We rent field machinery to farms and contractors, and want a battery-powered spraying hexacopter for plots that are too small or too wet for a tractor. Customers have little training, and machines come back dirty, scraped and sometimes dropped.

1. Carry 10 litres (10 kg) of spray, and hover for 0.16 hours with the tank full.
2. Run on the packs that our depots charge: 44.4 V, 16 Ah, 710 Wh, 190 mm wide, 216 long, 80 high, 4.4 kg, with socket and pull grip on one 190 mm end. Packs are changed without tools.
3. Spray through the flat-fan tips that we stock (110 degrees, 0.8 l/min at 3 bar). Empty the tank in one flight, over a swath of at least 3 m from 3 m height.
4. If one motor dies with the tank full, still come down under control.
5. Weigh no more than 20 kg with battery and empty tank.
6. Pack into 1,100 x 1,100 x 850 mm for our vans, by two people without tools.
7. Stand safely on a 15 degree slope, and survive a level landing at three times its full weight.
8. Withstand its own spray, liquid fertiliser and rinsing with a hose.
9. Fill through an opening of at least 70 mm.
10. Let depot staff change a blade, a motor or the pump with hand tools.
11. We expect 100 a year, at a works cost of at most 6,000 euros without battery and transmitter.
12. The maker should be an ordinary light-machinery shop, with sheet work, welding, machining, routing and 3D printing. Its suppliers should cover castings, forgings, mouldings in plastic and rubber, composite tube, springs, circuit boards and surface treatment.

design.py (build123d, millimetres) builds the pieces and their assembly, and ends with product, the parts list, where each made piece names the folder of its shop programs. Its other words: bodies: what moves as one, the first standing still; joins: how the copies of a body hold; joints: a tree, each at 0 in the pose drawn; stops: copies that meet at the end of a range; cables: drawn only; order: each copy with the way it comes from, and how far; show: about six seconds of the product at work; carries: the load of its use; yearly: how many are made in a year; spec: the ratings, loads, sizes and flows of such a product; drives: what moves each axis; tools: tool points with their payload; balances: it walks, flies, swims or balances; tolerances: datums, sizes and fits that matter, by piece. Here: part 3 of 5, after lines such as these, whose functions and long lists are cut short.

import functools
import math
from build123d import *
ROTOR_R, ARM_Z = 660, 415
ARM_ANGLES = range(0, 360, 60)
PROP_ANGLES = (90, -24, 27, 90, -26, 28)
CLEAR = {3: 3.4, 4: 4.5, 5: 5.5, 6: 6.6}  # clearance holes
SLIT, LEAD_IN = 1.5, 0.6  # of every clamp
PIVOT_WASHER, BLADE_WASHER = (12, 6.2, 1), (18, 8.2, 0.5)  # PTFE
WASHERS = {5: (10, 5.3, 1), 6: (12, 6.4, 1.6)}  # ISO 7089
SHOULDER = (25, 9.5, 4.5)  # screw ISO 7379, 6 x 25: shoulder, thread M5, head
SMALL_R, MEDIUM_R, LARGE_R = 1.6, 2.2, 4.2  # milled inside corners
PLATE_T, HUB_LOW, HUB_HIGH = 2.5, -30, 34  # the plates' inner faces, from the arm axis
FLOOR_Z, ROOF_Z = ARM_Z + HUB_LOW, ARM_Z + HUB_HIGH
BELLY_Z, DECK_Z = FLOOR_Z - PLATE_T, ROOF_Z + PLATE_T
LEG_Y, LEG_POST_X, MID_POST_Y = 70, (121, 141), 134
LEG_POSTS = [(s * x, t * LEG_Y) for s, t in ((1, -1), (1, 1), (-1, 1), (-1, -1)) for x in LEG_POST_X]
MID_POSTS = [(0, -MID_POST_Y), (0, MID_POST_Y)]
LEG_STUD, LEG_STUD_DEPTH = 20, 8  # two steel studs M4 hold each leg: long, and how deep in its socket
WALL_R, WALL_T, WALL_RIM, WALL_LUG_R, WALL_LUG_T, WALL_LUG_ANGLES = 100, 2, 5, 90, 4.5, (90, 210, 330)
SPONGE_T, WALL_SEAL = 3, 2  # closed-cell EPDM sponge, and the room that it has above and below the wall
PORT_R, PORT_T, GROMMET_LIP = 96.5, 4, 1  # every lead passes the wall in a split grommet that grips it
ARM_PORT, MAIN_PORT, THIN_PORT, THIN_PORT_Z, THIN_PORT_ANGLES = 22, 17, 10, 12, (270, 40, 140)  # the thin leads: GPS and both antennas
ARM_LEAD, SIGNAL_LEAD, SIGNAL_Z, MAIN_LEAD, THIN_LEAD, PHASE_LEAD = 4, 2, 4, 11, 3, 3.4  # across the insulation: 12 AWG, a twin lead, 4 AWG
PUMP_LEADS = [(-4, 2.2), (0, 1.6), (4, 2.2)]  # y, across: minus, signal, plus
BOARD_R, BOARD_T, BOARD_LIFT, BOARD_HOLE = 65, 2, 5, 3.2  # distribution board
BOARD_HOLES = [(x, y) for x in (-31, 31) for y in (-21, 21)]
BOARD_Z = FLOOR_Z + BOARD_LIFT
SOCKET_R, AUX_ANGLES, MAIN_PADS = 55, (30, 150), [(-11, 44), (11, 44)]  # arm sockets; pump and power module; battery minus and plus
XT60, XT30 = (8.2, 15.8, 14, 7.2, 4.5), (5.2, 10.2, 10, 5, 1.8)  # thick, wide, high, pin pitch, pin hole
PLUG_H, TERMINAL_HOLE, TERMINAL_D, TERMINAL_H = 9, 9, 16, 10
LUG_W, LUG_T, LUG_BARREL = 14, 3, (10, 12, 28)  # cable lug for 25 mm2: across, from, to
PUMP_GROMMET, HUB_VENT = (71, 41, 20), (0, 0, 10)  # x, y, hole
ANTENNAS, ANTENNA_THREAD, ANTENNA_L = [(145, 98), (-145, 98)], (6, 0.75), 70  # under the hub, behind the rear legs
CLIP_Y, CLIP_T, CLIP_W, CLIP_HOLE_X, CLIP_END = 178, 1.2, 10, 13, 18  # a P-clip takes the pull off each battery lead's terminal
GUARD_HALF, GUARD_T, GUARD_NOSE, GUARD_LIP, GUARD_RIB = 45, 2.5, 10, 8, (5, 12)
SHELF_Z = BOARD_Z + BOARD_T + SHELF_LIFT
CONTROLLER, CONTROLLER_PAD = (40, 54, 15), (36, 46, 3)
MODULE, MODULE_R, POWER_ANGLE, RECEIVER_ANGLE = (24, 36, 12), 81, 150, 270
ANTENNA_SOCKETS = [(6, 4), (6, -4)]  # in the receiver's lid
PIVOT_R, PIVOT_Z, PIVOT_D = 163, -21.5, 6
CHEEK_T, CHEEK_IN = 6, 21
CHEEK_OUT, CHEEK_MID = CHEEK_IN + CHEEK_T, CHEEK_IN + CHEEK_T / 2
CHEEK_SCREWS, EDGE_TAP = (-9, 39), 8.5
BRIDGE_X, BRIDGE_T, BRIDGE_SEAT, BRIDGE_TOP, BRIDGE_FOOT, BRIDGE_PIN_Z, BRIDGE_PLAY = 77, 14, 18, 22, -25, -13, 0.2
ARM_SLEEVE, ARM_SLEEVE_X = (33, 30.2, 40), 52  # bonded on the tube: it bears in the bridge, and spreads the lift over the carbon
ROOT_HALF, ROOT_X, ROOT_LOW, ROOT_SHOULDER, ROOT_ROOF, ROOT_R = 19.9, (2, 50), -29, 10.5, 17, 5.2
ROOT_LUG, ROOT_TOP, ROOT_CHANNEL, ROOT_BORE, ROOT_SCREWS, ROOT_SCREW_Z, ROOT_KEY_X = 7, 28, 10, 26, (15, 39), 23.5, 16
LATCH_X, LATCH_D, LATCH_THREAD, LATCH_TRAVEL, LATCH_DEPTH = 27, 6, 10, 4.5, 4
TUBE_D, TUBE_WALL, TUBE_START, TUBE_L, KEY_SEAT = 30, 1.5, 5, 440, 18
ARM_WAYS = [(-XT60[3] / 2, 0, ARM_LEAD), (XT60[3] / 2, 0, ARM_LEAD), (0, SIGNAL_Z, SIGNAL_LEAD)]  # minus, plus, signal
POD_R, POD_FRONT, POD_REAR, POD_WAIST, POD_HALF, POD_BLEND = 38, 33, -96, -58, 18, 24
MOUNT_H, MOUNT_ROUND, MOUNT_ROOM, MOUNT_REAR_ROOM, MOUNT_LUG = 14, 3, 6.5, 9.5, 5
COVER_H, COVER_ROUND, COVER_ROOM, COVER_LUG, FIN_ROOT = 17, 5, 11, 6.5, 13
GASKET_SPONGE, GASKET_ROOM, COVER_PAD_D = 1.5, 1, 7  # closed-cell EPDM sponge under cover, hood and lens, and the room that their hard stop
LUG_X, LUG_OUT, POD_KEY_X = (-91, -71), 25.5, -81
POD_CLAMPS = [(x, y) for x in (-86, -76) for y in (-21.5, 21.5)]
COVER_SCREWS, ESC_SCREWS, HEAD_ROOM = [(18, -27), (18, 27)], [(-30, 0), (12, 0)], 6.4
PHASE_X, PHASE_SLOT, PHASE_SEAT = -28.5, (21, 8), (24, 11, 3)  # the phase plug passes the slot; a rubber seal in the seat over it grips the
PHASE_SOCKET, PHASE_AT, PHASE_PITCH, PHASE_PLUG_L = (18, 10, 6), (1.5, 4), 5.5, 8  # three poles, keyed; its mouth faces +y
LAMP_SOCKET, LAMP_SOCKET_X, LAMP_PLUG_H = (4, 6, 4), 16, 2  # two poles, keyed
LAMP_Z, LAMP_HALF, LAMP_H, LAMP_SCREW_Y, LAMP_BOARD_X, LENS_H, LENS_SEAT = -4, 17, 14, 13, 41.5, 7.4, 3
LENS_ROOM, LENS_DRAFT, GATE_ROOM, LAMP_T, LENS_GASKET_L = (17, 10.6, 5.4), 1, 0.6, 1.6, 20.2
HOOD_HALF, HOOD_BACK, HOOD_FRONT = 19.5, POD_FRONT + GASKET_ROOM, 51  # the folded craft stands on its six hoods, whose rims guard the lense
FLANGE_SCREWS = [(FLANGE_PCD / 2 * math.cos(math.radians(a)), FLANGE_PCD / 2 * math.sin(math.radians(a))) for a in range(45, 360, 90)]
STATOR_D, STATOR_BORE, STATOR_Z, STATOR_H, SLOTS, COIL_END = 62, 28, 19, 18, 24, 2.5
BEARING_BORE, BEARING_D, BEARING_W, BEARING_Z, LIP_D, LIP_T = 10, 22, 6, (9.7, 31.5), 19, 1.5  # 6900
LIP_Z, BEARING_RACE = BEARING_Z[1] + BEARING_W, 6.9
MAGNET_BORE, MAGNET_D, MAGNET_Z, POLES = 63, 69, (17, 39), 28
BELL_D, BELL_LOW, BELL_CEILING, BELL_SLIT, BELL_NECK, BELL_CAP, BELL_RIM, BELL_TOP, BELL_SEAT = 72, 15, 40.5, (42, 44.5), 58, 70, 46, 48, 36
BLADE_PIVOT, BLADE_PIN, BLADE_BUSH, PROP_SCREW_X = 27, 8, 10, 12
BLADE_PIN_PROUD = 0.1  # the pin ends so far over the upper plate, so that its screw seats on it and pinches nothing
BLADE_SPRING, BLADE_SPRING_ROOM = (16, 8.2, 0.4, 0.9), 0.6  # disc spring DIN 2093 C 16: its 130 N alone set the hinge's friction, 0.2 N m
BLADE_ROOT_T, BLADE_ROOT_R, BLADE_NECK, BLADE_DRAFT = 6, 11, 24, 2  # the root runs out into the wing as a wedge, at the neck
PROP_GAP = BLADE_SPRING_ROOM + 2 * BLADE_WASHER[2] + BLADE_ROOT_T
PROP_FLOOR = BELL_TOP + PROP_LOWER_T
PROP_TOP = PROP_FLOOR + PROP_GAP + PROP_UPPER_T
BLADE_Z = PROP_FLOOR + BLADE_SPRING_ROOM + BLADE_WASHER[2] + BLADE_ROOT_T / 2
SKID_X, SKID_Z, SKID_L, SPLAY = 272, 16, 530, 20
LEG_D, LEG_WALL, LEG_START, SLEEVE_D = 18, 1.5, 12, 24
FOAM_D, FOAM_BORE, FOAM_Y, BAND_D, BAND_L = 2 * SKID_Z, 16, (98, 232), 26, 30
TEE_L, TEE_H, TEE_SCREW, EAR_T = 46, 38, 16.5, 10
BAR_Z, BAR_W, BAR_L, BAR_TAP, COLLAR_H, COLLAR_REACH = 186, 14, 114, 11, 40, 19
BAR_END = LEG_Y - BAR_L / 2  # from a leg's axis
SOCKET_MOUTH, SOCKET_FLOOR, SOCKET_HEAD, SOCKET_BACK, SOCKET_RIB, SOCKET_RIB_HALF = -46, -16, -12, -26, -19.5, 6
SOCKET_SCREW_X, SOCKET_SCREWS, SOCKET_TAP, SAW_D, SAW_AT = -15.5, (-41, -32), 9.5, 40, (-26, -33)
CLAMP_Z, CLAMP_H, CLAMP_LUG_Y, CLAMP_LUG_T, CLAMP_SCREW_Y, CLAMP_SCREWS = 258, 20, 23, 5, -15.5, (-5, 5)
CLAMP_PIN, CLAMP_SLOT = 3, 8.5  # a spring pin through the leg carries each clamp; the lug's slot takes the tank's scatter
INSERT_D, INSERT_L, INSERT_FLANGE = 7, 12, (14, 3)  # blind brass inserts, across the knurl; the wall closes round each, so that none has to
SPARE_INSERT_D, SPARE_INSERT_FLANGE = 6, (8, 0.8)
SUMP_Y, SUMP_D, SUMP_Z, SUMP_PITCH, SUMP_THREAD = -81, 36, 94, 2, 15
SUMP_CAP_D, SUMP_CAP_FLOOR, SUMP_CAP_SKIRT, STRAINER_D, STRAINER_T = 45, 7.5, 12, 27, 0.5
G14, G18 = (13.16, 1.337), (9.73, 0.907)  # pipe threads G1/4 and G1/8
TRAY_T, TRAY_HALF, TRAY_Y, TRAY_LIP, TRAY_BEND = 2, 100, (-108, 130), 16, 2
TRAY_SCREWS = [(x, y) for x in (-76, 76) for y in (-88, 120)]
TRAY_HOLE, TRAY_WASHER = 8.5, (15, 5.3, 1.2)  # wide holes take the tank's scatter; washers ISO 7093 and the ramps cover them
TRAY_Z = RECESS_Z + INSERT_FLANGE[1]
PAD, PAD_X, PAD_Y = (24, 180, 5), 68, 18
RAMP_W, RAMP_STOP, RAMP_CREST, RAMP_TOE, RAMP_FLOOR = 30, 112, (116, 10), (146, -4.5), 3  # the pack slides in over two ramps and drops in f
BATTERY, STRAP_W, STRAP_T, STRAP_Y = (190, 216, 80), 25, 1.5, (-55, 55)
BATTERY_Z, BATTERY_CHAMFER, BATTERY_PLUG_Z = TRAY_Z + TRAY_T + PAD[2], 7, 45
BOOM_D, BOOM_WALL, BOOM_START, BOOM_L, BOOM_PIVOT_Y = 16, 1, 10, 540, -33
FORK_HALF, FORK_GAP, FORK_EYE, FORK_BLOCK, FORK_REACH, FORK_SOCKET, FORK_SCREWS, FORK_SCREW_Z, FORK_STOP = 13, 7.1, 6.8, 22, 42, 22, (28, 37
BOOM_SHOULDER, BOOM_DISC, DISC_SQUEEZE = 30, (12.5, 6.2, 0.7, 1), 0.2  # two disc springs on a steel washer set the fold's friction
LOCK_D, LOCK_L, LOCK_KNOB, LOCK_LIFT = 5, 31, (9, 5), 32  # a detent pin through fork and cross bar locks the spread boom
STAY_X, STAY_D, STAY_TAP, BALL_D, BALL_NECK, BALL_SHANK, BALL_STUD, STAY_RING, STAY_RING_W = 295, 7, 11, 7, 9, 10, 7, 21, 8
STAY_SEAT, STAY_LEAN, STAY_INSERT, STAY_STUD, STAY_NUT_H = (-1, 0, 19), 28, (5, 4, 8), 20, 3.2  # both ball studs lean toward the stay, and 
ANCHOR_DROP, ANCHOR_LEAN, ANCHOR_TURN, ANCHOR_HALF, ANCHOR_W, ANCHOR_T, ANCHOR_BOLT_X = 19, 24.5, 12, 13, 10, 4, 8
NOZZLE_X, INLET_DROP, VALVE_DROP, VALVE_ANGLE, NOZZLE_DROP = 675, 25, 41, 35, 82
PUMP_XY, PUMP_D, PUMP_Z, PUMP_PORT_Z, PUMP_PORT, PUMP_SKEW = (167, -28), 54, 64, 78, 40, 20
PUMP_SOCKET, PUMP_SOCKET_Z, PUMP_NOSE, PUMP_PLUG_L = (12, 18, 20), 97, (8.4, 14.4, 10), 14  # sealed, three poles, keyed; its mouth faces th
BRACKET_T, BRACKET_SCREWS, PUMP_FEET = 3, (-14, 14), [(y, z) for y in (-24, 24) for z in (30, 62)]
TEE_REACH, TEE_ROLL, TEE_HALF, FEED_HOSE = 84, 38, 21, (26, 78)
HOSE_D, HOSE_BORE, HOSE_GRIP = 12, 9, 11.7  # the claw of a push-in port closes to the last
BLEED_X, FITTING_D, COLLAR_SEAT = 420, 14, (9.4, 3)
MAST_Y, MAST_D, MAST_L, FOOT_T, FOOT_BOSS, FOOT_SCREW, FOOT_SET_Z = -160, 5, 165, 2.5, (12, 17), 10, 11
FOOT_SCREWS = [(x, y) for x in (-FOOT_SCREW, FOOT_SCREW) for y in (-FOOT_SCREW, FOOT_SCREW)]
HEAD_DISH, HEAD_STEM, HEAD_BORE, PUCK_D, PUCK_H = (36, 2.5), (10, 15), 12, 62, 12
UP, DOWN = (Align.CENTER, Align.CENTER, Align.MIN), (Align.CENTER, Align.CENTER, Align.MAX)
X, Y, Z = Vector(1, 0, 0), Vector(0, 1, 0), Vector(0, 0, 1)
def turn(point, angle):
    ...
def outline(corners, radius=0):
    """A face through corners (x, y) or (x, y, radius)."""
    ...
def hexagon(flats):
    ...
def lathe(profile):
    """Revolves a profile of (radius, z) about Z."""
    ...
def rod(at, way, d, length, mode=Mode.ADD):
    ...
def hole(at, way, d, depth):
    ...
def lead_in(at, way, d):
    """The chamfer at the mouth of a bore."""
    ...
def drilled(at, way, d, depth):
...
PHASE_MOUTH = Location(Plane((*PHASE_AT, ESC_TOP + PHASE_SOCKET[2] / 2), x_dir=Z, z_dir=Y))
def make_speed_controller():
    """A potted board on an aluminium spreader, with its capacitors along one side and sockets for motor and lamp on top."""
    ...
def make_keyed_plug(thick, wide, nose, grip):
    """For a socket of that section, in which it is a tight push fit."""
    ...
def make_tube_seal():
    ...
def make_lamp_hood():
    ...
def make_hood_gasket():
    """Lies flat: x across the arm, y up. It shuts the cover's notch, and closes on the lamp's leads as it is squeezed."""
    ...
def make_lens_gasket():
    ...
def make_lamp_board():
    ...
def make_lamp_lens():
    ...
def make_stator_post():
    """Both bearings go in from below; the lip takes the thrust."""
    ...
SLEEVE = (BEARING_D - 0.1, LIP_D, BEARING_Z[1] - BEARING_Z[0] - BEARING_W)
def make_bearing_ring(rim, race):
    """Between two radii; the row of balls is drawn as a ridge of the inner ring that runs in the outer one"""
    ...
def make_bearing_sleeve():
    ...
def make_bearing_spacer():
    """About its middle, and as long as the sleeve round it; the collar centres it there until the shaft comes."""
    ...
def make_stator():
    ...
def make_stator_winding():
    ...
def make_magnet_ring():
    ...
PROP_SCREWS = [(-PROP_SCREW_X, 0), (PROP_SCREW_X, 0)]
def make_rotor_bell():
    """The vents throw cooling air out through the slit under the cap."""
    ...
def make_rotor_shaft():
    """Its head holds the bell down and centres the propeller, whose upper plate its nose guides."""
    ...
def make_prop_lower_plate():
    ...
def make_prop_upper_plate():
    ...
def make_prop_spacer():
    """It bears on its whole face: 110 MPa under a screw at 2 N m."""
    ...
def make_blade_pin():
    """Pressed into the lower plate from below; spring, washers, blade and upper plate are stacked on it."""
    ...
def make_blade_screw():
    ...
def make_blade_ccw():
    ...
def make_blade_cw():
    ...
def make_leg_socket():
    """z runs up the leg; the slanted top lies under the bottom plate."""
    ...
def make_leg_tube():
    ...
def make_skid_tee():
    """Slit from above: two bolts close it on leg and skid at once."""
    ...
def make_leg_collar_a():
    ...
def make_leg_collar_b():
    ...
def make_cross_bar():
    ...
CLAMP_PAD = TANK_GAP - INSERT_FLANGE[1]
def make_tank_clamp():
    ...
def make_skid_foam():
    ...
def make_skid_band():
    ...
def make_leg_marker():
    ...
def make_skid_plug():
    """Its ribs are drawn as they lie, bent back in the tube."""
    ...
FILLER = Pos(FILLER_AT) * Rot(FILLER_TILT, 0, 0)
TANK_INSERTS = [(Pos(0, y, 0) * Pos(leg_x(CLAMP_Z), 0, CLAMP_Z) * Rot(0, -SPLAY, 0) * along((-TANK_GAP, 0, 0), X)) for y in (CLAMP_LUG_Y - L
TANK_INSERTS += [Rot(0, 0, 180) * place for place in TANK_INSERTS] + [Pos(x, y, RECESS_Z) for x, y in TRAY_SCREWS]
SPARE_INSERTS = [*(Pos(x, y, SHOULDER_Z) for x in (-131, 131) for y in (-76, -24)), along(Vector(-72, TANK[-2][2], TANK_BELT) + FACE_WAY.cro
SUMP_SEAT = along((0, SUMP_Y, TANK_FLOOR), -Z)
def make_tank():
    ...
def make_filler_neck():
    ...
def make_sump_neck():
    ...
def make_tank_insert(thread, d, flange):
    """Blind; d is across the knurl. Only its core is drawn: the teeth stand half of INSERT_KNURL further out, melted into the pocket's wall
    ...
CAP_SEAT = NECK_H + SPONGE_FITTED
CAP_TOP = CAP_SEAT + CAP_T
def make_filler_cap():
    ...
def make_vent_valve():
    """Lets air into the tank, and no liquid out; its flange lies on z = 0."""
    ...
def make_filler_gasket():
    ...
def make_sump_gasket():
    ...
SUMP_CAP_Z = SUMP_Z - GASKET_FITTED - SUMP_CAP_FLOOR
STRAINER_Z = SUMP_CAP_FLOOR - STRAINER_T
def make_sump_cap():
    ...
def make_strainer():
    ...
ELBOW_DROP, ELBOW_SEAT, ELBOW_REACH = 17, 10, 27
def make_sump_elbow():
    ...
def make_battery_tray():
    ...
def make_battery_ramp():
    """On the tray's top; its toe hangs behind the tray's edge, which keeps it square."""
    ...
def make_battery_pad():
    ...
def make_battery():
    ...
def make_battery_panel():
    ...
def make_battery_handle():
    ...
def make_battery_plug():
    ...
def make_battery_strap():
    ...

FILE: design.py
def make_boom_lock():
    """Its knob rests on z = 0; the sprung ball near its tip is drawn pressed in"""
    (knob, high), r = LOCK_KNOB, LOCK_D / 2
    with BuildPart() as p:
        lathe([(0, -LOCK_L), (r - 0.8, -LOCK_L), (r, 0.8 - LOCK_L), (r, 0), (knob / 2 - 1, 0), (knob / 2 - 1, high - 2), (knob / 2, high - 2), (knob / 2, high, 1), (0, high)])
    return p.part


STAY_SCREW_Z = -STAY_RING / 2 - 3.5
FOOT_WAY, TOP_WAY = (Vector(-math.sin(math.radians(a)), 0, math.cos(math.radians(a))) for a in (STAY_LEAN, ANCHOR_LEAN))
ANCHOR_SEAT = TOP_WAY * BALL_NECK - Z * ANCHOR_DROP


def make_stay_collar():
    with BuildPart() as p:
        rod((-STAY_RING_W / 2, 0, 0), X, STAY_RING, STAY_RING_W)
        slab((-STAY_RING_W / 2, STAY_RING_W / 2), (-EAR_T / 2, EAR_T / 2), (STAY_SCREW_Z - 4, 0))
        rod(STAY_SEAT, -FOOT_WAY, EAR_T - 1, 11)
        hole((-STAY_RING, 0, 0), X, BOOM_D, 2 * STAY_RING)
        for s in (-1, 1):
            lead_in((s * STAY_RING_W / 2, 0, 0), -s * X, BOOM_D)
        slab((-STAY_RING_W, STAY_RING_W), (-SLIT / 2, SLIT / 2), (-STAY_RING, 0), Mode.SUBTRACT)
        hole((0, -EAR_T, STAY_SCREW_Z), Y, CLEAR[3], 2 * EAR_T)
        hole(STAY_SEAT, -FOOT_WAY, STAY_INSERT[0], STAY_INSERT[2] + 0.5)
    return p.part


def make_stay_anchor():
    """Under the bottom plate, x outward: it holds the upper ball on the boom's fold axis, its stud aslant. A peg clocks it."""
    seat = [ANCHOR_SEAT + Y.cross(TOP_WAY) * (s * ANCHOR_W / 2) for s in (1, -1)]
    screw = (ANCHORS[0].inverse() * Pos(PIVOT_R + CHEEK_SCREWS[1], -CHEEK_MID, BELLY_Z)).position
    side = [(-ANCHOR_HALF, 0), (ANCHOR_HALF, 0), (ANCHOR_HALF, -ANCHOR_T), (1, -ANCHOR_T, 1), *((c.X, c.Z) for c in seat), (-ANCHOR_HALF, -2.5)]
    with BuildPart() as p:
        extrude(Plane.XZ * outline(side), ANCHOR_W / 2, both=True)
        rod((-ANCHOR_BOLT_X, 0, 0), Z, 3.8, PLATE_T - 0.5)
        hole(ANCHOR_SEAT, TOP_WAY, STAY_INSERT[0], STAY_INSERT[2] + 0.5)
        hole((ANCHOR_BOLT_X, 0, 0), -Z, CLEAR[4], ANCHOR_T)
        for s in (-1, 1):  # room for the head of the hinge's screw beside it
            hole((screw.X, s * screw.Y, 0), -Z, HEAD_ROOM, ANCHOR_T)
    return p.part


STAY_TOP = Vector(BAR_X, BOOM_PIVOT_Y, BELLY_Z - ANCHOR_DROP)
STAY_FOOT = Vector(STAY_X, 0, BAR_Z) + Vector(STAY_SEAT) + FOOT_WAY * BALL_NECK
STAY_L = ((STAY_TOP - STAY_FOOT).length - STAY_NUT_H) / 2 - BALL_SHANK


def make_boom_stay():
    """Half a stay; a stud with a nut joins the two."""
    with BuildPart() as p:
        Cylinder(STAY_D / 2, STAY_L, align=UP)
        tapped((0, 0, 0), Z, 4, STAY_TAP)
        tapped((0, 0, STAY_L), -Z, 4, STAY_TAP)
    return p.part


def make_ball_stud():
    """About the ball's centre; the thread points to +z."""
    with BuildPart() as p:
        Sphere(BALL_D / 2)
        Cylinder(1.5, BALL_NECK, align=UP)
        with BuildSketch(Plane.XY.offset(BALL_NECK)):
            RegularPolygon(3.5, 6, major_radius=False)
        extrude(amount=-2.5)
        rod((0, 0, BALL_NECK), Z, 4, BALL_STUD)
    return p.part


def make_ball_socket():
    r = BALL_D / 2
    with BuildPart() as p:
        lathe([(0, BALL_SHANK + 8), (2, BALL_SHANK + 8), (2, BALL_SHANK), (r, BALL_SHANK), (r + 1.5, r, 4), (r + 1.5, -1.2), (0, -1.2)])
        Sphere(r + 0.05, mode=Mode.SUBTRACT)
    return p.part


def make_boom_cap():
    with BuildPart() as p:
        lathe([(0, 3), (BOOM_D / 2 + 2.5, 3, 2), (BOOM_D / 2 + 2.5, -27), (BOOM_D / 2 - 0.25, -27), (BOOM_D / 2 - 0.25, 0), (0, 0)])
    return p.part


VALVE_WAY = Vector(-math.cos(math.radians(VALVE_ANGLE)), 0, -math.sin(math.radians(VALVE_ANGLE)))
INLET_END, TIP_FLANGE = -42, (15, 2)
VALVE_SEAT = Vector(0, 0, -VALVE_DROP) + VALVE_WAY * 30


def make_nozzle_body():
    """Ring clamp, inlet, drip-stop branch and outlet; the inlet points to -x."""
    with BuildPart() as p:
        rod((-12, 0, 0), X, 28, 24)
        slab((-9, 9), (-EAR_T / 2, EAR_T / 2), (0, 23))
        Cylinder(8.5, NOZZLE_DROP, align=DOWN)
        rod((INLET_END, 0, -INLET_DROP), X, 13, 19 - INLET_END)
        rod((0, 0, -VALVE_DROP), VALVE_WAY, 16, 30)
        hole((-12, 0, 0), X, BOOM_D, 24)
        slab((-12, 12), (-SLIT / 2, SLIT / 2), (0, 23), Mode.SUBTRACT)
        hole((0, -EAR_T, 18), Y, CLEAR[3], 2 * EAR_T)
        hole((INLET_END, 0, -INLET_DROP), X, 6, 2 - INLET_END)
        hole((INLET_END, 0, -INLET_DROP), X, G18[0], 8)
        hole((0, 0, 4 - INLET_DROP), -Z, 7, NOZZLE_DROP)
    return p.part


def make_drip_stop():
    """The screw cap that holds diaphragm and spring."""
    with BuildPart() as p:
        lathe([(8, -6), (15, -6), (15, 7, 1.5), (7, 8), (6.5, 21, 1), (0, 21), (0, 0), (8, 0)])
        with PolarLocations(15, 4, 45):
            Box(4, 5, 12, mode=Mode.ADD)
    return p.part


def make_nozzle_cap():
    with BuildPart() as p:
        lathe([(8.5, 6), (14, 6), (14, -9, 1.5), (11, -10), (10, -19, 1), (5, -19), (5, 0), (8.5, 0)])
        Box(33, 4, 12)
        hole((0, 0, -TIP_FLANGE[1]), Z, 17, 9)
        Hole(5)
    return p.part


def make_nozzle_tip():
    with BuildPart() as p:
        lathe([(3.5, 0), (TIP_FLANGE[0] / 2, 0), (TIP_FLANGE[0] / 2, -TIP_FLANGE[1]), (5, -TIP_FLANGE[1]), (5, -22, 2), (0.6, -22), (0.6, -19), (3.5, -17)])
        slab((-6, 6), (-0.5, 0.5), (-22, -20.5), Mode.SUBTRACT)  # the fan's slot
    return p.part


def make_nozzle_fitting():
    with BuildPart() as p:
        with BuildSketch():
            RegularPolygon(6.5, 6, major_radius=False)
        extrude(amount=8)
        Cylinder(6.5, 16, align=UP)
        Cylinder(G18[0] / 2, 6, align=DOWN)
        Hole(3)
        hole((0, 0, 2), Z, 8, 14)
        hole((0, 0, 16), -Z, *COLLAR_SEAT)
    return p.part


def make_release_collar(hose):
    more = (hose - 8) / 2
    sleeve, deep = COLLAR_SEAT[0] / 2 + 0.02, COLLAR_SEAT[1]
    profile = [(4, -deep), (sleeve, -deep), (sleeve, 0), (5.5, 0), (5.5, 1.5), (FITTING_D / 2, 1.5), (FITTING_D / 2, 4, 1), (4, 4)]
    with BuildPart() as p:
        lathe([(r + more, *rest) for r, *rest in profile])
    return p.part


PUMP_OUT = Vector(math.sin(math.radians(PUMP_SKEW)), -math.cos(math.radians(PUMP_SKEW)), 0)
PUMP_MOUTH = Location(Plane((0, PUMP_SOCKET[2], PUMP_SOCKET_Z), x_dir=Z, z_dir=Y))
PUMP_FOOT_X = BAR_X - BAR_W / 2 - BRACKET_T - PUMP_XY[0]


def make_pump_body():
    """Motor can below, eccentric housing, diaphragm head with its two ports, pressure switch and socket on top."""
    r = PUMP_D / 2
    with BuildPart() as p:
        lathe([(0, 0), (r - 2, 0, 3), (r - 2, 44), (r + 1, 44), (r + 1, 52), (r - 4, 54), (r - 4, 66), (r, 66), (r, 72), (r - 5, 73), (r - 5, 90, 3), (11, 90), (9, 104, 2), (0, 104)])
        with PolarLocations(r - 2, 12, 15):  # cooling ribs
            Box(3, 3, 44, align=UP)
        with Locations((0, 0, 40)):
            with PolarLocations(r, 4, 45):  # tie bolts
                Cylinder(3.5, 34, align=UP)
        with Locations(PUMP_MOUTH):
            Box(*PUMP_SOCKET, align=DOWN)
        extrude(PUMP_MOUTH * keyed(*PUMP_NOSE[:2]), PUMP_NOSE[2] + 0.5, dir=-Y, mode=Mode.SUBTRACT)
        slab((PUMP_FOOT_X - 6, PUMP_FOOT_X), (-30, 30), (24, 68))
        slab((r - 8, PUMP_FOOT_X), (-10, 10), (24, 68))
        rod(Vector(0, 0, PUMP_PORT_Z) - PUMP_OUT * PUMP_PORT, PUMP_OUT, 17, 2 * PUMP_PORT)
        hole(Vector(0, 0, PUMP_PORT_Z) - PUMP_OUT * PUMP_PORT, PUMP_OUT, 8, 2 * PUMP_PORT)
        for s in (-1, 1):
            hole(Vector(0, 0, PUMP_PORT_Z) + PUMP_OUT * (s * FEED_HOSE[0]), PUMP_OUT * s, HOSE_GRIP, PUMP_PORT)
        hole((0, 0, 8), Z, 43, 32)
        hole((0, 0, 0), Z, 8.1, 48)
        hole((0, 0, 48), Z, 30, 14)
        for y, z in PUMP_FEET:
            hole((PUMP_FOOT_X, y, z), -X, 4, 6)
    return p.part


def make_pump_rotor():
    with BuildPart() as p:
        rod((0, 0, 1), Z, 8, 55)
        rod((0, 0, 9), Z, 41, 30)
        rod((2, 0, 50), Z, 22, 8)  # the eccentric that works the diaphragm
    return p.part


BRACKET_FEET = [(PUMP_XY[1] + y, PUMP_Z + z - BAR_Z) for y, z in PUMP_FEET]
BRACKET = [(-60, -100, 6), (4, -100, 6), (4, -44, 10), (21, -12, 6), (21, 7, 5), (-22, 7, 5), (-60, -52, 10)]
BRACKET_WINDOW = [(-42, -88), (-14, -88), (-12, -40), (-18, -22), (-42, -56)]


def make_pump_bracket():
    """Lies flat: x aft, y up from the cross bar's axis."""
    with BuildPart() as p:
        with BuildSketch():
            add(outline(BRACKET))
            add(outline(BRACKET_WINDOW, 5), mode=Mode.SUBTRACT)
            with Locations(*BRACKET_FEET, *[(y, 0) for y in BRACKET_SCREWS]):
                Circle(CLEAR[4] / 2, mode=Mode.SUBTRACT)
        extrude(amount=BRACKET_T, dir=Z)
    return p.part


FEED_HOSE_SIZE = (HOSE_D, HOSE_BORE, FEED_HOSE[1] - FEED_HOSE[0])


def make_feed_hose():
    return tube(*FEED_HOSE_SIZE)


def make_suction_hose():
    """As it lies, from the sump's elbow round under the tank's keel to the pump."""
    start, port = Vector(0, SUMP_Y + ELBOW_SEAT, SUMP_CAP_Z - ELBOW_DROP), Vector(*PUMP_XY, PUMP_Z + PUMP_PORT_Z) - PUMP_OUT * FEED_HOSE[0]
    with BuildPart() as p:
        with BuildLine() as path:
            FilletPolyline(start, start + Y * 100, (60, 85, 105), port - PUMP_OUT * 95, port, radius=40)
        with BuildSketch(Plane(start, z_dir=Y)):
            Circle(HOSE_D / 2)
            Circle(HOSE_BORE / 2, mode=Mode.SUBTRACT)
        sweep(path=path.wire())
    return p.part


def tee_run():
    hole((-TEE_HALF, 0, 0), X, 8, 2 * TEE_HALF)
    for s in (-1, 1):
        hole((s * TEE_HALF, 0, 0), -s * X, *COLLAR_SEAT)


def make_feed_tee():
    """The run lies along x; the 12 mm branch points to -z."""
    with BuildPart() as p:
        rod((-TEE_HALF, 0, 0), X, FITTING_D, 2 * TEE_HALF)
        lathe([(0, 0), (6, 0), (9.5, -6), (9.5, -22), (0, -22)])
        tee_run()
        hole((0, 0, 0), -Z, 7, 22)
        hole((0, 0, FEED_HOSE[1] - TEE_REACH), -Z, HOSE_GRIP, 22)
        hole((0, 0, -22), Z, COLLAR_SEAT[0] + HOSE_D - 8, COLLAR_SEAT[1])
    return p.part


BLEED_DROP = (BOOM_D + FITTING_D) / 2
BLEED_WAY = Vector(-math.sin(math.radians(25)), 0, -math.cos(math.radians(25)))
BLEED_AT = Vector(-11, 0, 0)


def make_bleed_valve():
    """A tee in the right boom's hose, with the ball valve that lets the air out when the pump is primed."""
    with BuildPart() as p:
        rod((-TEE_HALF, 0, 0), X, FITTING_D, 2 * TEE_HALF)
        rod(BLEED_AT, BLEED_WAY, 11, 46)
        rod(BLEED_AT + BLEED_WAY * 24 - Y * 10, Y, 20, 20)
        rod(BLEED_AT + BLEED_WAY * 42 - X * 12, X, 13, 26)
        rod(BLEED_AT + BLEED_WAY * 24, -Y, 4.04, 15)  # the ball's stem
        tee_run()
    return p.part


def make_bleed_handle():
    with BuildPart() as p:
        Cylinder(4, 3, align=UP)
        extrude(Pos(0, 0, 3) * outline([(5, -5), (5, 5), (-24, 14), (-26, 2)], 3), 4, dir=Z)
        hole((0, 0, 0), Z, 4, 5)
    return p.part


def make_cable_tie(d):
    """Drawn round the boom and what hangs under it, of that diameter."""
    loop = lambda grow: make_hull([*Circle(BOOM_D / 2 + grow).edges(), *(Pos(0, -(BOOM_D + d) / 2) * Circle(d / 2 + grow)).edges()])
    outer, inner = loop(1), loop(0)
    with BuildPart() as p:
        extrude(outer, 1.8, both=True)
        slab((-2.5, 2.5), (BOOM_D / 2, BOOM_D / 2 + 4), (-2.5, 2.5))
        extrude(inner, 3, both=True, mode=Mode.SUBTRACT)
    return p.part


# ======== GPS mast ========
def make_mast_foot():
    half = 4
    tip = FOOT_SCREW * 2**0.5 + half
    arm = [(half * 2**0.5, 0, LARGE_R), turn((tip, -half, half), 45), turn((tip, half, half), 45)]
    with BuildPart() as p:
        extrude(outline([turn(c, a) for a in range(0, 360, 90) for c in arm]), FOOT_T, dir=Z)
        Cylinder(FOOT_BOSS[0] / 2, FOOT_BOSS[1], align=UP)
        hole((0, 0, FOOT_T), Z, MAST_D + 0.1, FOOT_BOSS[1])
        with Locations(*FOOT_SCREWS):
            Hole(CLEAR[3] / 2)
        hole((0, 0, FOOT_SET_Z), Y, 3, FOOT_BOSS[0])
    return p.part


MAST_HEAD = [(HEAD_STEM[0] / 2 - 1, -HEAD_STEM[1]), (HEAD_STEM[0] / 2, -HEAD_STEM[1] + 1), (HEAD_STEM[0] / 2, -4), (HEAD_STEM[0] / 2 + 4, 0), (HEAD_DISH[0] / 2, 0), (HEAD_DISH[0] / 2, HEAD_DISH[1])]


def make_mast():
    with BuildPart() as p:
        Cylinder(MAST_D / 2, MAST_L, align=UP)
    return p.part


def make_mast_head():
    with BuildPart() as p:
        lathe([(0, -HEAD_STEM[1]), *MAST_HEAD, (0, HEAD_DISH[1])])
        drilled((0, 0, -HEAD_STEM[1]), Z, MAST_D + 0.1, HEAD_BORE)
    return p.part


def make_gps_puck():
    with BuildPart() as p:
        lathe([(0, 0), (PUCK_D / 2 - 4, 0, 3), (PUCK_D / 2 + 1, PUCK_H / 2, 3), (PUCK_D / 2 - 9, PUCK_H, 20), (0, PUCK_H)])
    return p.part


# ======== Standard parts ========
HEADS = {"cap": {3: (5.5, 3, 2.5), 4: (7, 4, 3)}, "button": {3: (5.7, 1.65, 2), 4: (7.6, 2.2, 2.5), 5: (9.5, 2.75, 3), 6: (10.5, 3.3, 4)}}  # diameter, height, key
NUTS = {3: (5.5, 2.4, 4), 4: (7, 3.2, 5), 5: (8, 4.7, 6.2)}  # across flats, height of the hexagon, height in all


def hex_socket(z, key, depth):
    extrude(Pos(0, 0, z) * hexagon(key), depth, dir=-Z, mode=Mode.SUBTRACT)


@functools.cache
def make_screw(kind, d, length):
    head, high, key = HEADS[kind][d]
    crown = [(head / 2, high - 0.3), (head / 2 - 0.3, high)] if kind == "cap" else [(head / 2, high / 6), (head / 3, high * 0.8, head / 3), (key * 0.62, high)]
    with BuildPart() as p:
        lathe([(0, -length), (d / 2 - 0.35, -length), (d / 2, 0.35 - length), (d / 2, 0), (head / 2, 0), *crown, (0, high)])
        hex_socket(high, key, high * 0.55)
    return p.part


def make_shoulder_screw(shoulder, thread, high):
    """Shoulder 6, thread M5; the shoulder's end lies on z = 0."""
    with BuildPart() as p:
        lathe([(0, -thread), (2.5, -thread), (2.5, 0), (3, 0), (3, shoulder), (5, shoulder), (5, shoulder + high, 0.5), (0, shoulder + high)])
        hex_socket(shoulder + high, 3, 2.4)
    return p.part


def make_disc_spring(d, bore, thick, high):
    """DIN 2093, drawn unloaded, its wide rim up."""
    with BuildPart() as p:
        lathe([(bore / 2, 0), (d / 2, high - thick), (d / 2, high), (bore / 2, thick)])
    return p.part


def make_plain_nut(d, flats, high):
    with BuildPart() as p:
        with BuildSketch():
            RegularPolygon(flats / 2, 6, major_radius=False)
        extrude(amount=high)
        Hole(d / 2)
    return p.part


def make_spring_pin():
    """ISO 8752, drawn as it sits in its hole."""
    with BuildPart() as p:
        Cylinder(CLAMP_PIN / 2, SLEEVE_D)
        Hole(CLAMP_PIN / 2 - 0.6)
        slab((-0.2, 0.2), (0, CLAMP_PIN), (-SLEEVE_D, SLEEVE_D), Mode.SUBTRACT)
    return p.part


def make_stay_stud():
    with BuildPart() as p:
        Cylinder(2, STAY_STUD, align=DOWN)
    return p.part


def make_stay_insert():
    with BuildPart() as p:
        Cylinder(STAY_INSERT[0] / 2, STAY_INSERT[2], align=DOWN)
        Hole(STAY_INSERT[1] / 2)
    return p.part


def make_set_screw(d, length):
    with BuildPart() as p:
        Cylinder(d / 2, length, align=DOWN)
        hex_socket(0, d / 2, d / 2)
    return p.part


@functools.cache
def make_lock_nut(d):
    flats, wrench_h, high = NUTS[d]
    with BuildPart() as p:
        with BuildSketch():
            RegularPolygon(flats / 2, 6, major_radius=False)
        extrude(amount=wrench_h)
        Cylinder(flats / 2 - 0.2, high, align=UP)
        Hole(d / 2)
    return p.part


# ======== Where the pieces stand ========
HINGES = [Pos(0, 0, ARM_Z) * Rot(0, 0, a) * Pos(PIVOT_R, 0, 0) for a in ARM_ANGLES]
PODS = [h * Pos(ROTOR_R - PIVOT_R, 0, 0) for h in HINGES]

ROTORS = [Pos(pod.position) * Rot(0, 0, a) for pod, a in zip(PODS, PROP_ANGLES)]
BLADES = [[r * Rot(0, 0, a) * Pos(BLADE_PIVOT, 0, BLADE_Z) for a in (0, 180)] for r in ROTORS]
LAMP = Location(Plane((LAMP_BOARD_X, 0, LAMP_Z), x_dir=Y, z_dir=X))
LATCH = along((LATCH_X, -CHEEK_OUT, PIVOT_Z), -Y)
SIDES = [Location(), Rot(0, 0, 180)]  # right, left
LEGS = [side * Pos(SKID_X, y, SKID_Z) * Rot(0, -SPLAY, 0) for side in SIDES for y in (-LEG_Y, LEG_Y)]  # front right, rear right, rear left, front left
SKIDS = [side * Pos(SKID_X, 0, SKID_Z) for side in SIDES]
LEG_SOCKETS = [leg * Pos(0, 0, leg_run(BELLY_Z)) for leg in LEGS]
COLLARS = [leg * Pos(0, 0, leg_run(BAR_Z)) for leg in LEGS]
CLAMPS = [leg * Pos(0, 0, leg_run(CLAMP_Z)) * Rot(180 * (k % 2), 0, 0) for k, leg in enumerate(LEGS)]
BOOMS = [side * Pos(0, 0, BAR_Z) for side in SIDES]
FORKS = [Pos(x, y, BAR_Z) for x, y in BOOM_PIVOTS]
LOCKS = [boom * Pos(BAR_X, 0, FORK_HALF) for boom in BOOMS]
NOZZLES = [boom * Pos(NOZZLE_X, 0, 0) for boom in BOOMS]
STAY_ENDS = [[Vector(s * p.X, p.Y, p.Z) for p in (STAY_TOP, STAY_FOOT)] for s in (1, -1)]
STAYS = [along(foot, top - foot) * Pos(0, 0, BALL_SHANK + STAY_L) for top, foot in STAY_ENDS]  # at the nut in the middle
STAY_COLLARS = [boom * Pos(STAY_X, 0, 0) for boom in BOOMS]
BOOM_HEAD = FORK_HALF + WASHERS[6][2] + 2 * BOOM_DISC[3] - DISC_SQUEEZE
PUMP = Pos(*PUMP_XY, PUMP_Z)
FEED_TEE = PUMP * Location(Plane(Vector(0, 0, PUMP_PORT_Z) + PUMP_OUT * TEE_REACH, x_dir=Z.cross(PUMP_OUT), z_dir=PUMP_OUT)) * Rot(0, 0, TEE_ROLL)
BLEED = BOOMS[0] * Pos(BLEED_X, 0, -BLEED_DROP)
SUMP = Pos(0, SUMP_Y, SUMP_CAP_Z)
PACK = Pos(0, TRAY_Y[0] + BATTERY[1] / 2 + TRAY_BEND, BATTERY_Z)
CLIPS = [Location(Plane((x, CLIP_Y, FLOOR_Z + GUARD_T), x_dir=X * x, z_dir=Z)) for x, _ in MAIN_PADS]
TERMINALS = [Pos(*at, BOARD_Z + BOARD_T) for at in MAIN_PADS]
BUFFER = along((BUFFER_AT.X, 0, BUFFER_AT.Y), Y)
ESC = Pos(0, 0, -COVER_ROOM)
ALL_BLADES = [b for pair in BLADES for b in pair]
MAST = Pos(0, MAST_Y, DECK_Z)
MAST_TOP = MAST * Pos(0, 0, FOOT_T + MAST_L + HEAD_STEM[1] - HEAD_BORE)
ARM_SOCKETS = [Rot(0, 0, a) * Pos(SOCKET_R, 0, BOARD_Z + BOARD_T) for a in ARM_ANGLES]
AUX_SOCKETS = [Rot(0, 0, a) * Pos(SOCKET_R, 0, BOARD_Z + BOARD_T) for a in AUX_ANGLES]
FLIGHT = Pos(0, 0, SHELF_Z + PLATE_T + CONTROLLER_PAD[2])
POWER, RECEIVER = (Rot(0, 0, a) * Pos(MODULE_R, 0, FLOOR_Z) for a in (POWER_ANGLE, RECEIVER_ANGLE))
ACROSS = Location(Plane.YZ)  # a flat piece that stands across a tube
# Every bolt through two clamp ears: z points to its head
EAR_BOLTS = {
    "tee": [leg * along((EAR_T / 2, s * TEE_SCREW, TEE_SCREW), X) for leg in LEGS for s in (-1, 1)],
    "tank": [clamp * along((EAR_T / 2, CLAMP_SCREW_Y, z), X) for clamp in CLAMPS for z in CLAMP_SCREWS],
    "boom": [along((s * x, -EAR_T / 2, BAR_Z + z), -Y) for s in (1, -1) for x, z in (*((BAR_X + x, FORK_SCREW_Z) for x in FORK_SCREWS), (STAY_X, STAY_SCREW_Z), (NOZZLE_X, 18))],
}
FAR_EAR = along((0, 0, -EAR_T), -Z)


def copies(piece, frames, places=(Location(),)):
    return [frame * place * piece for frame in frames for place in places]


def spots(points, z, way=Z):
    return [along((x, y, z), way) for x, y in points]


if __name__ == "__main__":
    m3x10, m3x12, m3x16, m3x20, m4x10, m4x12 = (make_screw("cap", *size) for size in ((3, 10), (3, 12), (3, 16), (3, 20), (4, 10), (4, 12)))
    nut3, nut4 = make_lock_nut(3), make_lock_nut(4)
    collar, marker, band = make_release_collar(8), make_leg_marker(), make_skid_band()
    lens, ball_stud, ball_socket, washer6, stay_insert = make_lamp_lens(), make_ball_stud(), make_ball_socket(), tube(*WASHERS[6]), make_stay_insert()
    assembly = Compound(children=[
        Pos(0, 0, BELLY_Z) * make_bottom_plate(),  # Bottom plate-1
        Pos(0, 0, ROOF_Z) * make_top_plate(),  # Top plate-1
        *copies(make_hub_post(), spots(LEG_POSTS + MID_POSTS, FLOOR_Z)),  # Hub post
        *copies(m4x10, spots(LEG_POSTS + MID_POSTS, DECK_Z) + spots(MID_POSTS, BELLY_Z, -Z)),  # Post screw, thread lock
        *copies(make_set_screw(4, LEG_STUD), spots(LEG_POSTS, BELLY_Z - LEG_STUD_DEPTH + LEG_STUD)),  # Leg stud, high-strength thread lock
        *copies(m3x10, spots(HINGE_HOLES, BELLY_Z, -Z) + spots(HINGE_HOLES, DECK_Z)),  # Plate screw, thread lock
        Pos(0, 0, FLOOR_Z) * make_hub_wall(),  # Hub wall-1
        *copies(make_wall_gasket(), [Pos(0, 0, z) for z in (FLOOR_Z + WALL_SEAL - SPONGE_T, ROOF_Z - WALL_SEAL)]),  # Wall gasket
        *copies(m3x12, spots(WALL_HOLES, FLOOR_Z + WALL_LUG_T)),  # Wall screw
        *copies(nut3, spots(WALL_HOLES, BELLY_Z, -Z)),  # Wall nut
        *copies(make_grommet(ARM_PORT, PORT_T, ARM_WAYS), ARM_PORTS),  # Arm lead grommet
        *copies(make_grommet(MAIN_PORT, PORT_T, [(0, 0, MAIN_LEAD)]), MAIN_PORTS),  # Battery lead grommet
        *copies(make_grommet(THIN_PORT, PORT_T, [(0, 0, THIN_LEAD)]), THIN_PORTS),  # Thin lead grommet
        Pos(*PUMP_GROMMET[:2], BELLY_Z) * make_grommet(PUMP_GROMMET[2], PLATE_T, [(0, y, d) for y, d in PUMP_LEADS]),  # Pump lead grommet-1
        Pos(*HUB_VENT[:2], BELLY_Z) * make_hub_vent(),  # Hub vent-1
        *copies(make_antenna(), spots(ANTENNAS, BELLY_Z)),  # Antenna
        *copies(make_plain_nut(ANTENNA_THREAD[0], 10, 3), spots(ANTENNAS, FLOOR_Z)),  # Antenna nut, thread lock
        *copies(tube(6, 3.2, BOARD_LIFT), spots(BOARD_HOLES, FLOOR_Z)),  # Board spacer
        Pos(0, 0, BOARD_Z) * make_power_board(),  # Power board-1
        *copies(make_board_standoff(), spots(BOARD_HOLES, BOARD_Z + BOARD_T)),  # Board standoff
        *copies(m3x16, spots(BOARD_HOLES, BELLY_Z, -Z)),  # Board screw, thread lock
        *copies(make_main_terminal(), TERMINALS),  # Main terminal
        *copies(make_cable_lug(), TERMINALS, [Pos(0, 0, TERMINAL_H)]),  # Cable lug
        *copies(make_screw("button", 6, 10), TERMINALS, [Pos(0, 0, TERMINAL_H + LUG_T)]),  # Terminal screw, nylon patch
        Pos(0, 0, FLOOR_Z) * make_lead_guard(),  # Lead guard-1
        *copies(make_lead_clip(), CLIPS),  # Lead clip
        *copies(make_screw("cap", 4, 14), spots(CLIP_HOLES, FLOOR_Z + GUARD_T + 2 * CLIP_T)),  # Clip screw
        *copies(nut4, spots(CLIP_HOLES, BELLY_Z, -Z)),  # Clip nut
        *copies(make_xt_socket(XT60), ARM_SOCKETS),  # Arm socket
        *copies(make_xt_plug(XT60), ARM_SOCKETS, [Pos(0, 0, XT60[2])]),  # Arm plug
        *copies(make_xt_socket(XT30), AUX_SOCKETS),  # Auxiliary socket
        *copies(make_xt_plug(XT30), AUX_SOCKETS, [Pos(0, 0, XT30[2])]),  # Auxiliary plug
        Pos(0, 0, SHELF_Z) * make_controller_shelf(),  # Controller shelf-1
        *copies(m3x10, spots(BOARD_HOLES, SHELF_Z + PLATE_T)),  # Shelf screw, thread lock
        Pos(0, 0, SHELF_Z + PLATE_T) * make_controller_pad(),  # Controller pad-1
        FLIGHT * make_case(CONTROLLER, [(0, s * 20, 32, 8) for s in (-1, 1)]),  # Flight controller-1
        POWER * make_case(MODULE, [(0, s * 12, 12, 5) for s in (-1, 1)]),  # Power module-1
        RECEIVER * make_case(MODULE, [(0, 12, 16, 6), *((*at, 5, 5) for at in ANTENNA_SOCKETS)]),  # Radio receiver-1
        MAST * make_mast_foot(),  # Mast foot-1
        *copies(m3x10, spots(MAST_HOLES, DECK_Z + FOOT_T)),  # Mast screw
        *copies(nut3, spots(MAST_HOLES, ROOF_Z, -Z)),  # Mast nut
        MAST * Pos(0, 0, FOOT_T) * make_mast(),  # Mast-1
        MAST * along((0, MAST_D / 2 + 4, FOOT_SET_Z), Y) * make_set_screw(3, 4),  # Mast set screw, thread lock-1
        MAST_TOP * make_mast_head(),  # Mast head-1
        MAST_TOP * Pos(0, 0, HEAD_DISH[1]) * make_gps_puck(),  # GPS puck-1
        # Arm hinges
        *copies(make_hinge_cheek(), HINGES, [Pos(0, y, 0) * Rot(90, 0, 0) for y in (-CHEEK_IN, CHEEK_OUT)]),  # Hinge cheek
        *copies(make_hinge_bridge(), HINGES, [Location(Plane.YZ.offset(BRIDGE_X - BRIDGE_T / 2))]),  # Hinge bridge
        *copies(m3x10, HINGES, [*spots([(BRIDGE_X, s * CHEEK_MID) for s in (-1, 1)], BRIDGE_TOP), *(along((BRIDGE_X, s * CHEEK_OUT, BRIDGE_PIN_Z), s * Y) for s in (-1, 1))]),  # Bridge screw, thread lock
        *copies(make_pivot_pin(), HINGES, [along((0, CHEEK_OUT, PIVOT_Z), Y)]),  # Pivot pin
        *copies(make_e_clip(), HINGES, [Location(Plane((0, CHEEK_OUT - PIN_GRIP, PIVOT_Z), x_dir=Z, z_dir=-Y))]),  # Pivot clip
        *copies(tube(*PIVOT_WASHER), HINGES, [along((0, s * ROOT_HALF, PIVOT_Z), s * Y) for s in (-1, 1)]),  # Pivot washer
        *copies(make_buffer_pin(), HINGES, [BUFFER]),  # Buffer pin
        *copies(make_fold_buffer(), HINGES, [BUFFER * Pos(0, 0, -FOLD_BUFFER[2] / 2)]),  # Fold buffer
        *copies(make_latch_body(), HINGES, [LATCH]),  # Latch body
        *copies(make_latch_pin(), HINGES, [LATCH]),  # Latch pin
        *copies(make_arm_root(), HINGES),  # Arm root
        *copies(make_latch_bush(), HINGES, [along(LATCH_SEAT, Y)]),  # Latch bush
        *copies(m3x12, HINGES, [along((x, -ROOT_LUG, ROOT_SCREW_Z), -Y) for x in ROOT_SCREWS]),  # Root screw, thread lock
        *copies(make_arm_tube(), HINGES, [Pos(TUBE_START, 0, 0)]),  # Arm tube
        *copies(make_arm_sleeve(), HINGES, [along((ARM_SLEEVE_X, 0, 0), X)]),  # Arm sleeve
        *copies(make_tube_bung(), HINGES, [Pos(TUBE_START, 0, 0) * ACROSS]),  # Tube bung
        *copies(make_screw("button", 3, 4), HINGES, [along((ROOT_KEY_X, 0, -KEY_SEAT), -Z), Pos(ROTOR_R - PIVOT_R + POD_KEY_X, 0, KEY_SEAT)]),  # Tube locating screw, thread lock
        # Pods
        *copies(make_motor_mount(), PODS),  # Motor mount
        *copies(make_pod_cover(), PODS),  # Pod cover
        *copies(make_pod_gasket(), PODS, [Pos(0, 0, -GASKET_ROOM)]),  # Pod gasket
        *copies(make_phase_seal(), PODS, [Pos(0, 0, MOUNT_H - PHASE_SEAT[2])]),  # Phase seal
        *copies(m3x16, PODS, spots(POD_CLAMPS, MOUNT_LUG)),  # Pod clamp screw
        *copies(nut3, PODS, spots(POD_CLAMPS, -COVER_LUG, -Z)),  # Pod clamp nut
        *copies(make_tube_seal(), PODS, [along((POD_REAR, 0, 0), -X)]),  # Tube seal
        *copies(m3x20, PODS, spots(COVER_SCREWS, -FIN_ROOT, -Z)),  # Cover screw, thread lock
        *copies(make_speed_controller(), PODS, [ESC]),  # Speed controller
        *copies(make_keyed_plug(PHASE_SOCKET[2] - 1.6, PHASE_SOCKET[0] - 1.6, PHASE_SOCKET[1] - 2.5, PHASE_PLUG_L), PODS, [ESC * PHASE_MOUTH]),  # Phase plug
        *copies(make_keyed_plug(*LAMP_SOCKET[:2], LAMP_SOCKET[2] - 0.5, LAMP_PLUG_H), PODS, [ESC * Pos(LAMP_SOCKET_X, 0, ESC_TOP)]),  # Lamp plug
        *copies(make_screw("cap", 3, 6), PODS, spots(ESC_SCREWS, -FIN_ROOT, -Z)),  # Controller screw, thread lock
        *copies(make_lamp_hood(), PODS),  # Lamp hood
        *copies(make_hood_gasket(), PODS, [Pos(HOOD_BACK - GASKET_SPONGE, 0, 0) * ACROSS]),  # Hood gasket
        *copies(make_lamp_board(), PODS, [LAMP]),  # Lamp board
        *copies(make_lens_gasket(), PODS, [LAMP * Pos(0, 0, LAMP_T)]),  # Lens gasket
        *copies(lens, PODS[:4], [LAMP * Pos(0, 0, LAMP_T)]),  # Red lens
        *copies(lens, PODS[4:], [LAMP * Pos(0, 0, LAMP_T)]),  # Green lens
        *copies(m3x20, PODS, [LAMP * Pos(s * LAMP_SCREW_Y, 0, LAMP_T + LENS_SEAT) for s in (-1, 1)]),  # Lamp screw, nylon patch
        # Motors
        *copies(make_stator_post(), PODS),  # Stator post
        *copies(make_screw("cap", 3, 8), PODS, spots(FLANGE_SCREWS, MOUNT_ROOM, -Z)),  # Motor screw, thread lock
        *copies(make_stator(), PODS, [Pos(0, 0, STATOR_Z)]),  # Stator
        *copies(make_stator_winding(), PODS, [Pos(0, 0, STATOR_Z)]),  # Stator winding
        *copies(make_bearing_ring(BEARING_D / 2, BEARING_RACE + 0.1), PODS, [Pos(0, 0, z) for z in BEARING_Z]),  # Bearing outer ring
        *copies(make_bearing_ring(BEARING_BORE / 2, BEARING_RACE), PODS, [Pos(0, 0, z) for z in BEARING_Z]),  # Bearing inner ring
        *copies(make_bearing_sleeve(), PODS, [Pos(0, 0, BEARING_Z[0] + BEARING_W)]),  # Bearing sleeve
        *copies(make_rotor_bell(), ROTORS),  # Rotor bell
        *copies(make_magnet_ring(), ROTORS, [Pos(0, 0, MAGNET_Z[0])]),  # Magnet ring
        *copies(make_rotor_shaft(), ROTORS),  # Rotor shaft
        *copies(make_bearing_spacer(), ROTORS, [Pos(0, 0, BEARING_Z[1] - SLEEVE[2] / 2)]),  # Bearing spacer
        *copies(washer6, ROTORS, [along((0, 0, BEARING_Z[0]), -Z)]),  # Shaft washer
        *copies(make_screw("button", 6, 10), ROTORS, [along((0, 0, BEARING_Z[0] - WASHERS[6][2]), -Z)]),  # Shaft screw, thread lock
        # Propellers
        *copies(make_prop_lower_plate(), ROTORS, [Pos(0, 0, BELL_TOP)]),  # Propeller lower plate
        *copies(make_prop_upper_plate(), ROTORS, [Pos(0, 0, PROP_FLOOR + PROP_GAP)]),  # Propeller upper plate
        *copies(make_prop_spacer(), ROTORS, spots(PROP_SCREWS, PROP_FLOOR)),  # Propeller spacer
        *copies(make_screw("button", 4, 22), ROTORS, spots(PROP_SCREWS, PROP_TOP)),  # Propeller screw, thread lock
        *copies(make_blade_ccw(), [b for pair in BLADES[0::2] for b in pair]),  # Propeller blade CCW
        *copies(make_blade_cw(), [b for pair in BLADES[1::2] for b in pair]),  # Propeller blade CW
        *copies(make_blade_pin(), ALL_BLADES, [Pos(0, 0, BELL_TOP - BLADE_Z)]),  # Blade pin
        *copies(tube(BLADE_BUSH + 0.04, BLADE_PIN, BLADE_ROOT_T), ALL_BLADES, [Pos(0, 0, -BLADE_ROOT_T / 2)]),  # Blade bush
        *copies(tube(*BLADE_WASHER), ALL_BLADES, [along((0, 0, s * BLADE_ROOT_T / 2), s * Z) for s in (-1, 1)]),  # Blade washer
        *copies(make_disc_spring(*BLADE_SPRING), ALL_BLADES, [Pos(0, 0, PROP_FLOOR - BLADE_Z + (BLADE_SPRING_ROOM - BLADE_SPRING[3]) / 2)]),  # Blade spring
        *copies(make_blade_screw(), ALL_BLADES, [Pos(0, 0, PROP_TOP + BLADE_PIN_PROUD - BLADE_Z)]),  # Blade pivot screw
        # Landing gear
        *copies(make_leg_socket(), LEG_SOCKETS),  # Leg socket
        *copies(m3x12, LEG_SOCKETS, [along((SOCKET_SCREW_X, -SOCKET_RIB_HALF, z), -Y) for z in SOCKET_SCREWS]),  # Socket screw, thread lock
        *copies(make_leg_tube(), LEGS, [Pos(0, 0, LEG_START)]),  # Leg tube
        *copies(make_skid_tee(), LEGS),  # Skid tee
        *copies(m3x16, EAR_BOLTS["tee"]),  # Tee bolt
        *copies(nut3, EAR_BOLTS["tee"], [FAR_EAR]),  # Tee nut
        *copies(marker, [LEGS[0], LEGS[3]], [Pos(0, 0, TEE_H)]),  # Front leg marker
        *copies(marker, LEGS[1:3], [Pos(0, 0, TEE_H)]),  # Rear leg marker
        *copies(tube(LEG_D, LEG_D - 2 * LEG_WALL, SKID_L), SKIDS, [along((0, -SKID_L / 2, 0), Y)]),  # Skid tube
        *copies(make_skid_foam(), [along((s * SKID_X, t * FOAM_Y[0], SKID_Z), t * Y) for s in (1, -1) for t in (-1, 1)]),  # Skid foam
        *copies(band, [along((s * SKID_X, -FOAM_Y[1], SKID_Z), -Y) for s in (1, -1)]),  # Front skid band
        *copies(band, [along((s * SKID_X, FOAM_Y[1], SKID_Z), Y) for s in (1, -1)]),  # Rear skid band
        *copies(make_skid_plug(), [along((s * SKID_X, t * SKID_L / 2, SKID_Z), t * Y) for s in (1, -1) for t in (-1, 1)]),  # Skid plug
        *copies(make_leg_collar_a(), COLLARS[0::2]),  # Leg collar A
        *copies(make_leg_collar_b(), COLLARS[1::2]),  # Leg collar B
        *copies(make_cross_bar(), BOOMS, [Pos(BAR_X, 0, 0)]),  # Cross bar
        *copies(make_shoulder_screw(*SHOULDER), [c * along((0, -s * BAR_END, 0), s * Y) for c, s in zip(COLLARS, (-1, 1, -1, 1))]),  # Cross bar screw, thread lock
        # Tank and battery
        *copies(make_tank_clamp(), CLAMPS),  # Tank clamp
        *copies(make_spring_pin(), CLAMPS, [along((0, 0, 0), X)]),  # Tank clamp pin
        *copies(m3x16, EAR_BOLTS["tank"]),  # Tank clamp bolt
        *copies(nut3, EAR_BOLTS["tank"], [FAR_EAR]),  # Tank clamp nut
        Location() * make_tank(),  # Tank-1
        *copies(make_tank_insert(5, INSERT_D, INSERT_FLANGE), TANK_INSERTS),  # Tank insert
        *copies(make_tank_insert(4, SPARE_INSERT_D, SPARE_INSERT_FLANGE), SPARE_INSERTS),  # Accessory insert
        *copies(tube(*WASHERS[5]), CLAMPS, [along((CLAMP_LUG_T - CLAMP_PAD, CLAMP_LUG_Y, 0), X)]),  # Tank washer
        *copies(make_screw("button", 5, 16), CLAMPS, [along((CLAMP_LUG_T - CLAMP_PAD + WASHERS[5][2], CLAMP_LUG_Y, 0), X)]),  # Tank screw, thread lock
        FILLER * make_filler_neck(),  # Filler neck-1
        SUMP_SEAT * make_sump_neck(),  # Sump neck-1
        FILLER * make_filler_cap(),  # Filler cap-1
        FILLER * Pos(0, 0, CAP_SEAT - SPONGE_T) * make_filler_gasket(),  # Filler gasket-1
        FILLER * Pos(0, 0, CAP_TOP) * make_vent_valve(),  # Vent valve-1
        SUMP * make_sump_cap(),  # Sump cap-1
        SUMP * Pos(0, 0, STRAINER_Z) * make_strainer(),  # Strainer-1
        SUMP * Pos(0, 0, SUMP_CAP_FLOOR) * make_sump_gasket(),  # Sump gasket-1
        SUMP * make_sump_elbow(),  # Sump elbow-1
        Pos(0, 0, TRAY_Z) * make_battery_tray(),  # Battery tray-1
        *copies(tube(*TRAY_WASHER), spots(TRAY_SCREWS[0::2], TRAY_Z + TRAY_T)),  # Tray washer
        *copies(make_screw("button", 5, 12), spots(TRAY_SCREWS[0::2], TRAY_Z + TRAY_T + TRAY_WASHER[2])),  # Tray screw, thread lock
        *copies(make_battery_ramp(), [Pos(x, 0, TRAY_Z + TRAY_T) for x, _ in TRAY_SCREWS[1::2]]),  # Battery ramp
        *copies(make_screw("button", 5, 16), spots(TRAY_SCREWS[1::2], TRAY_Z + TRAY_T + RAMP_FLOOR)),  # Ramp screw, thread lock
        *copies(make_battery_pad(), [Pos(s * PAD_X, PAD_Y, TRAY_Z + TRAY_T) for s in (-1, 1)]),  # Battery pad
        PACK * make_battery(),  # Battery-1
        PACK * Pos(0, 4 - BATTERY[1] / 2, BATTERY[2] / 2 - 4) * make_battery_panel(),  # Battery panel-1
        PACK * Pos(0, 2 - BATTERY[1] / 2, BATTERY[2] / 2) * make_battery_handle(),  # Battery handle-1
        PACK * Pos(0, BATTERY[1] / 2, BATTERY_PLUG_Z) * make_battery_plug(),  # Battery plug-1
        *copies(make_battery_strap(), [Pos(0, y, BATTERY_Z) for y in STRAP_Y]),  # Battery strap
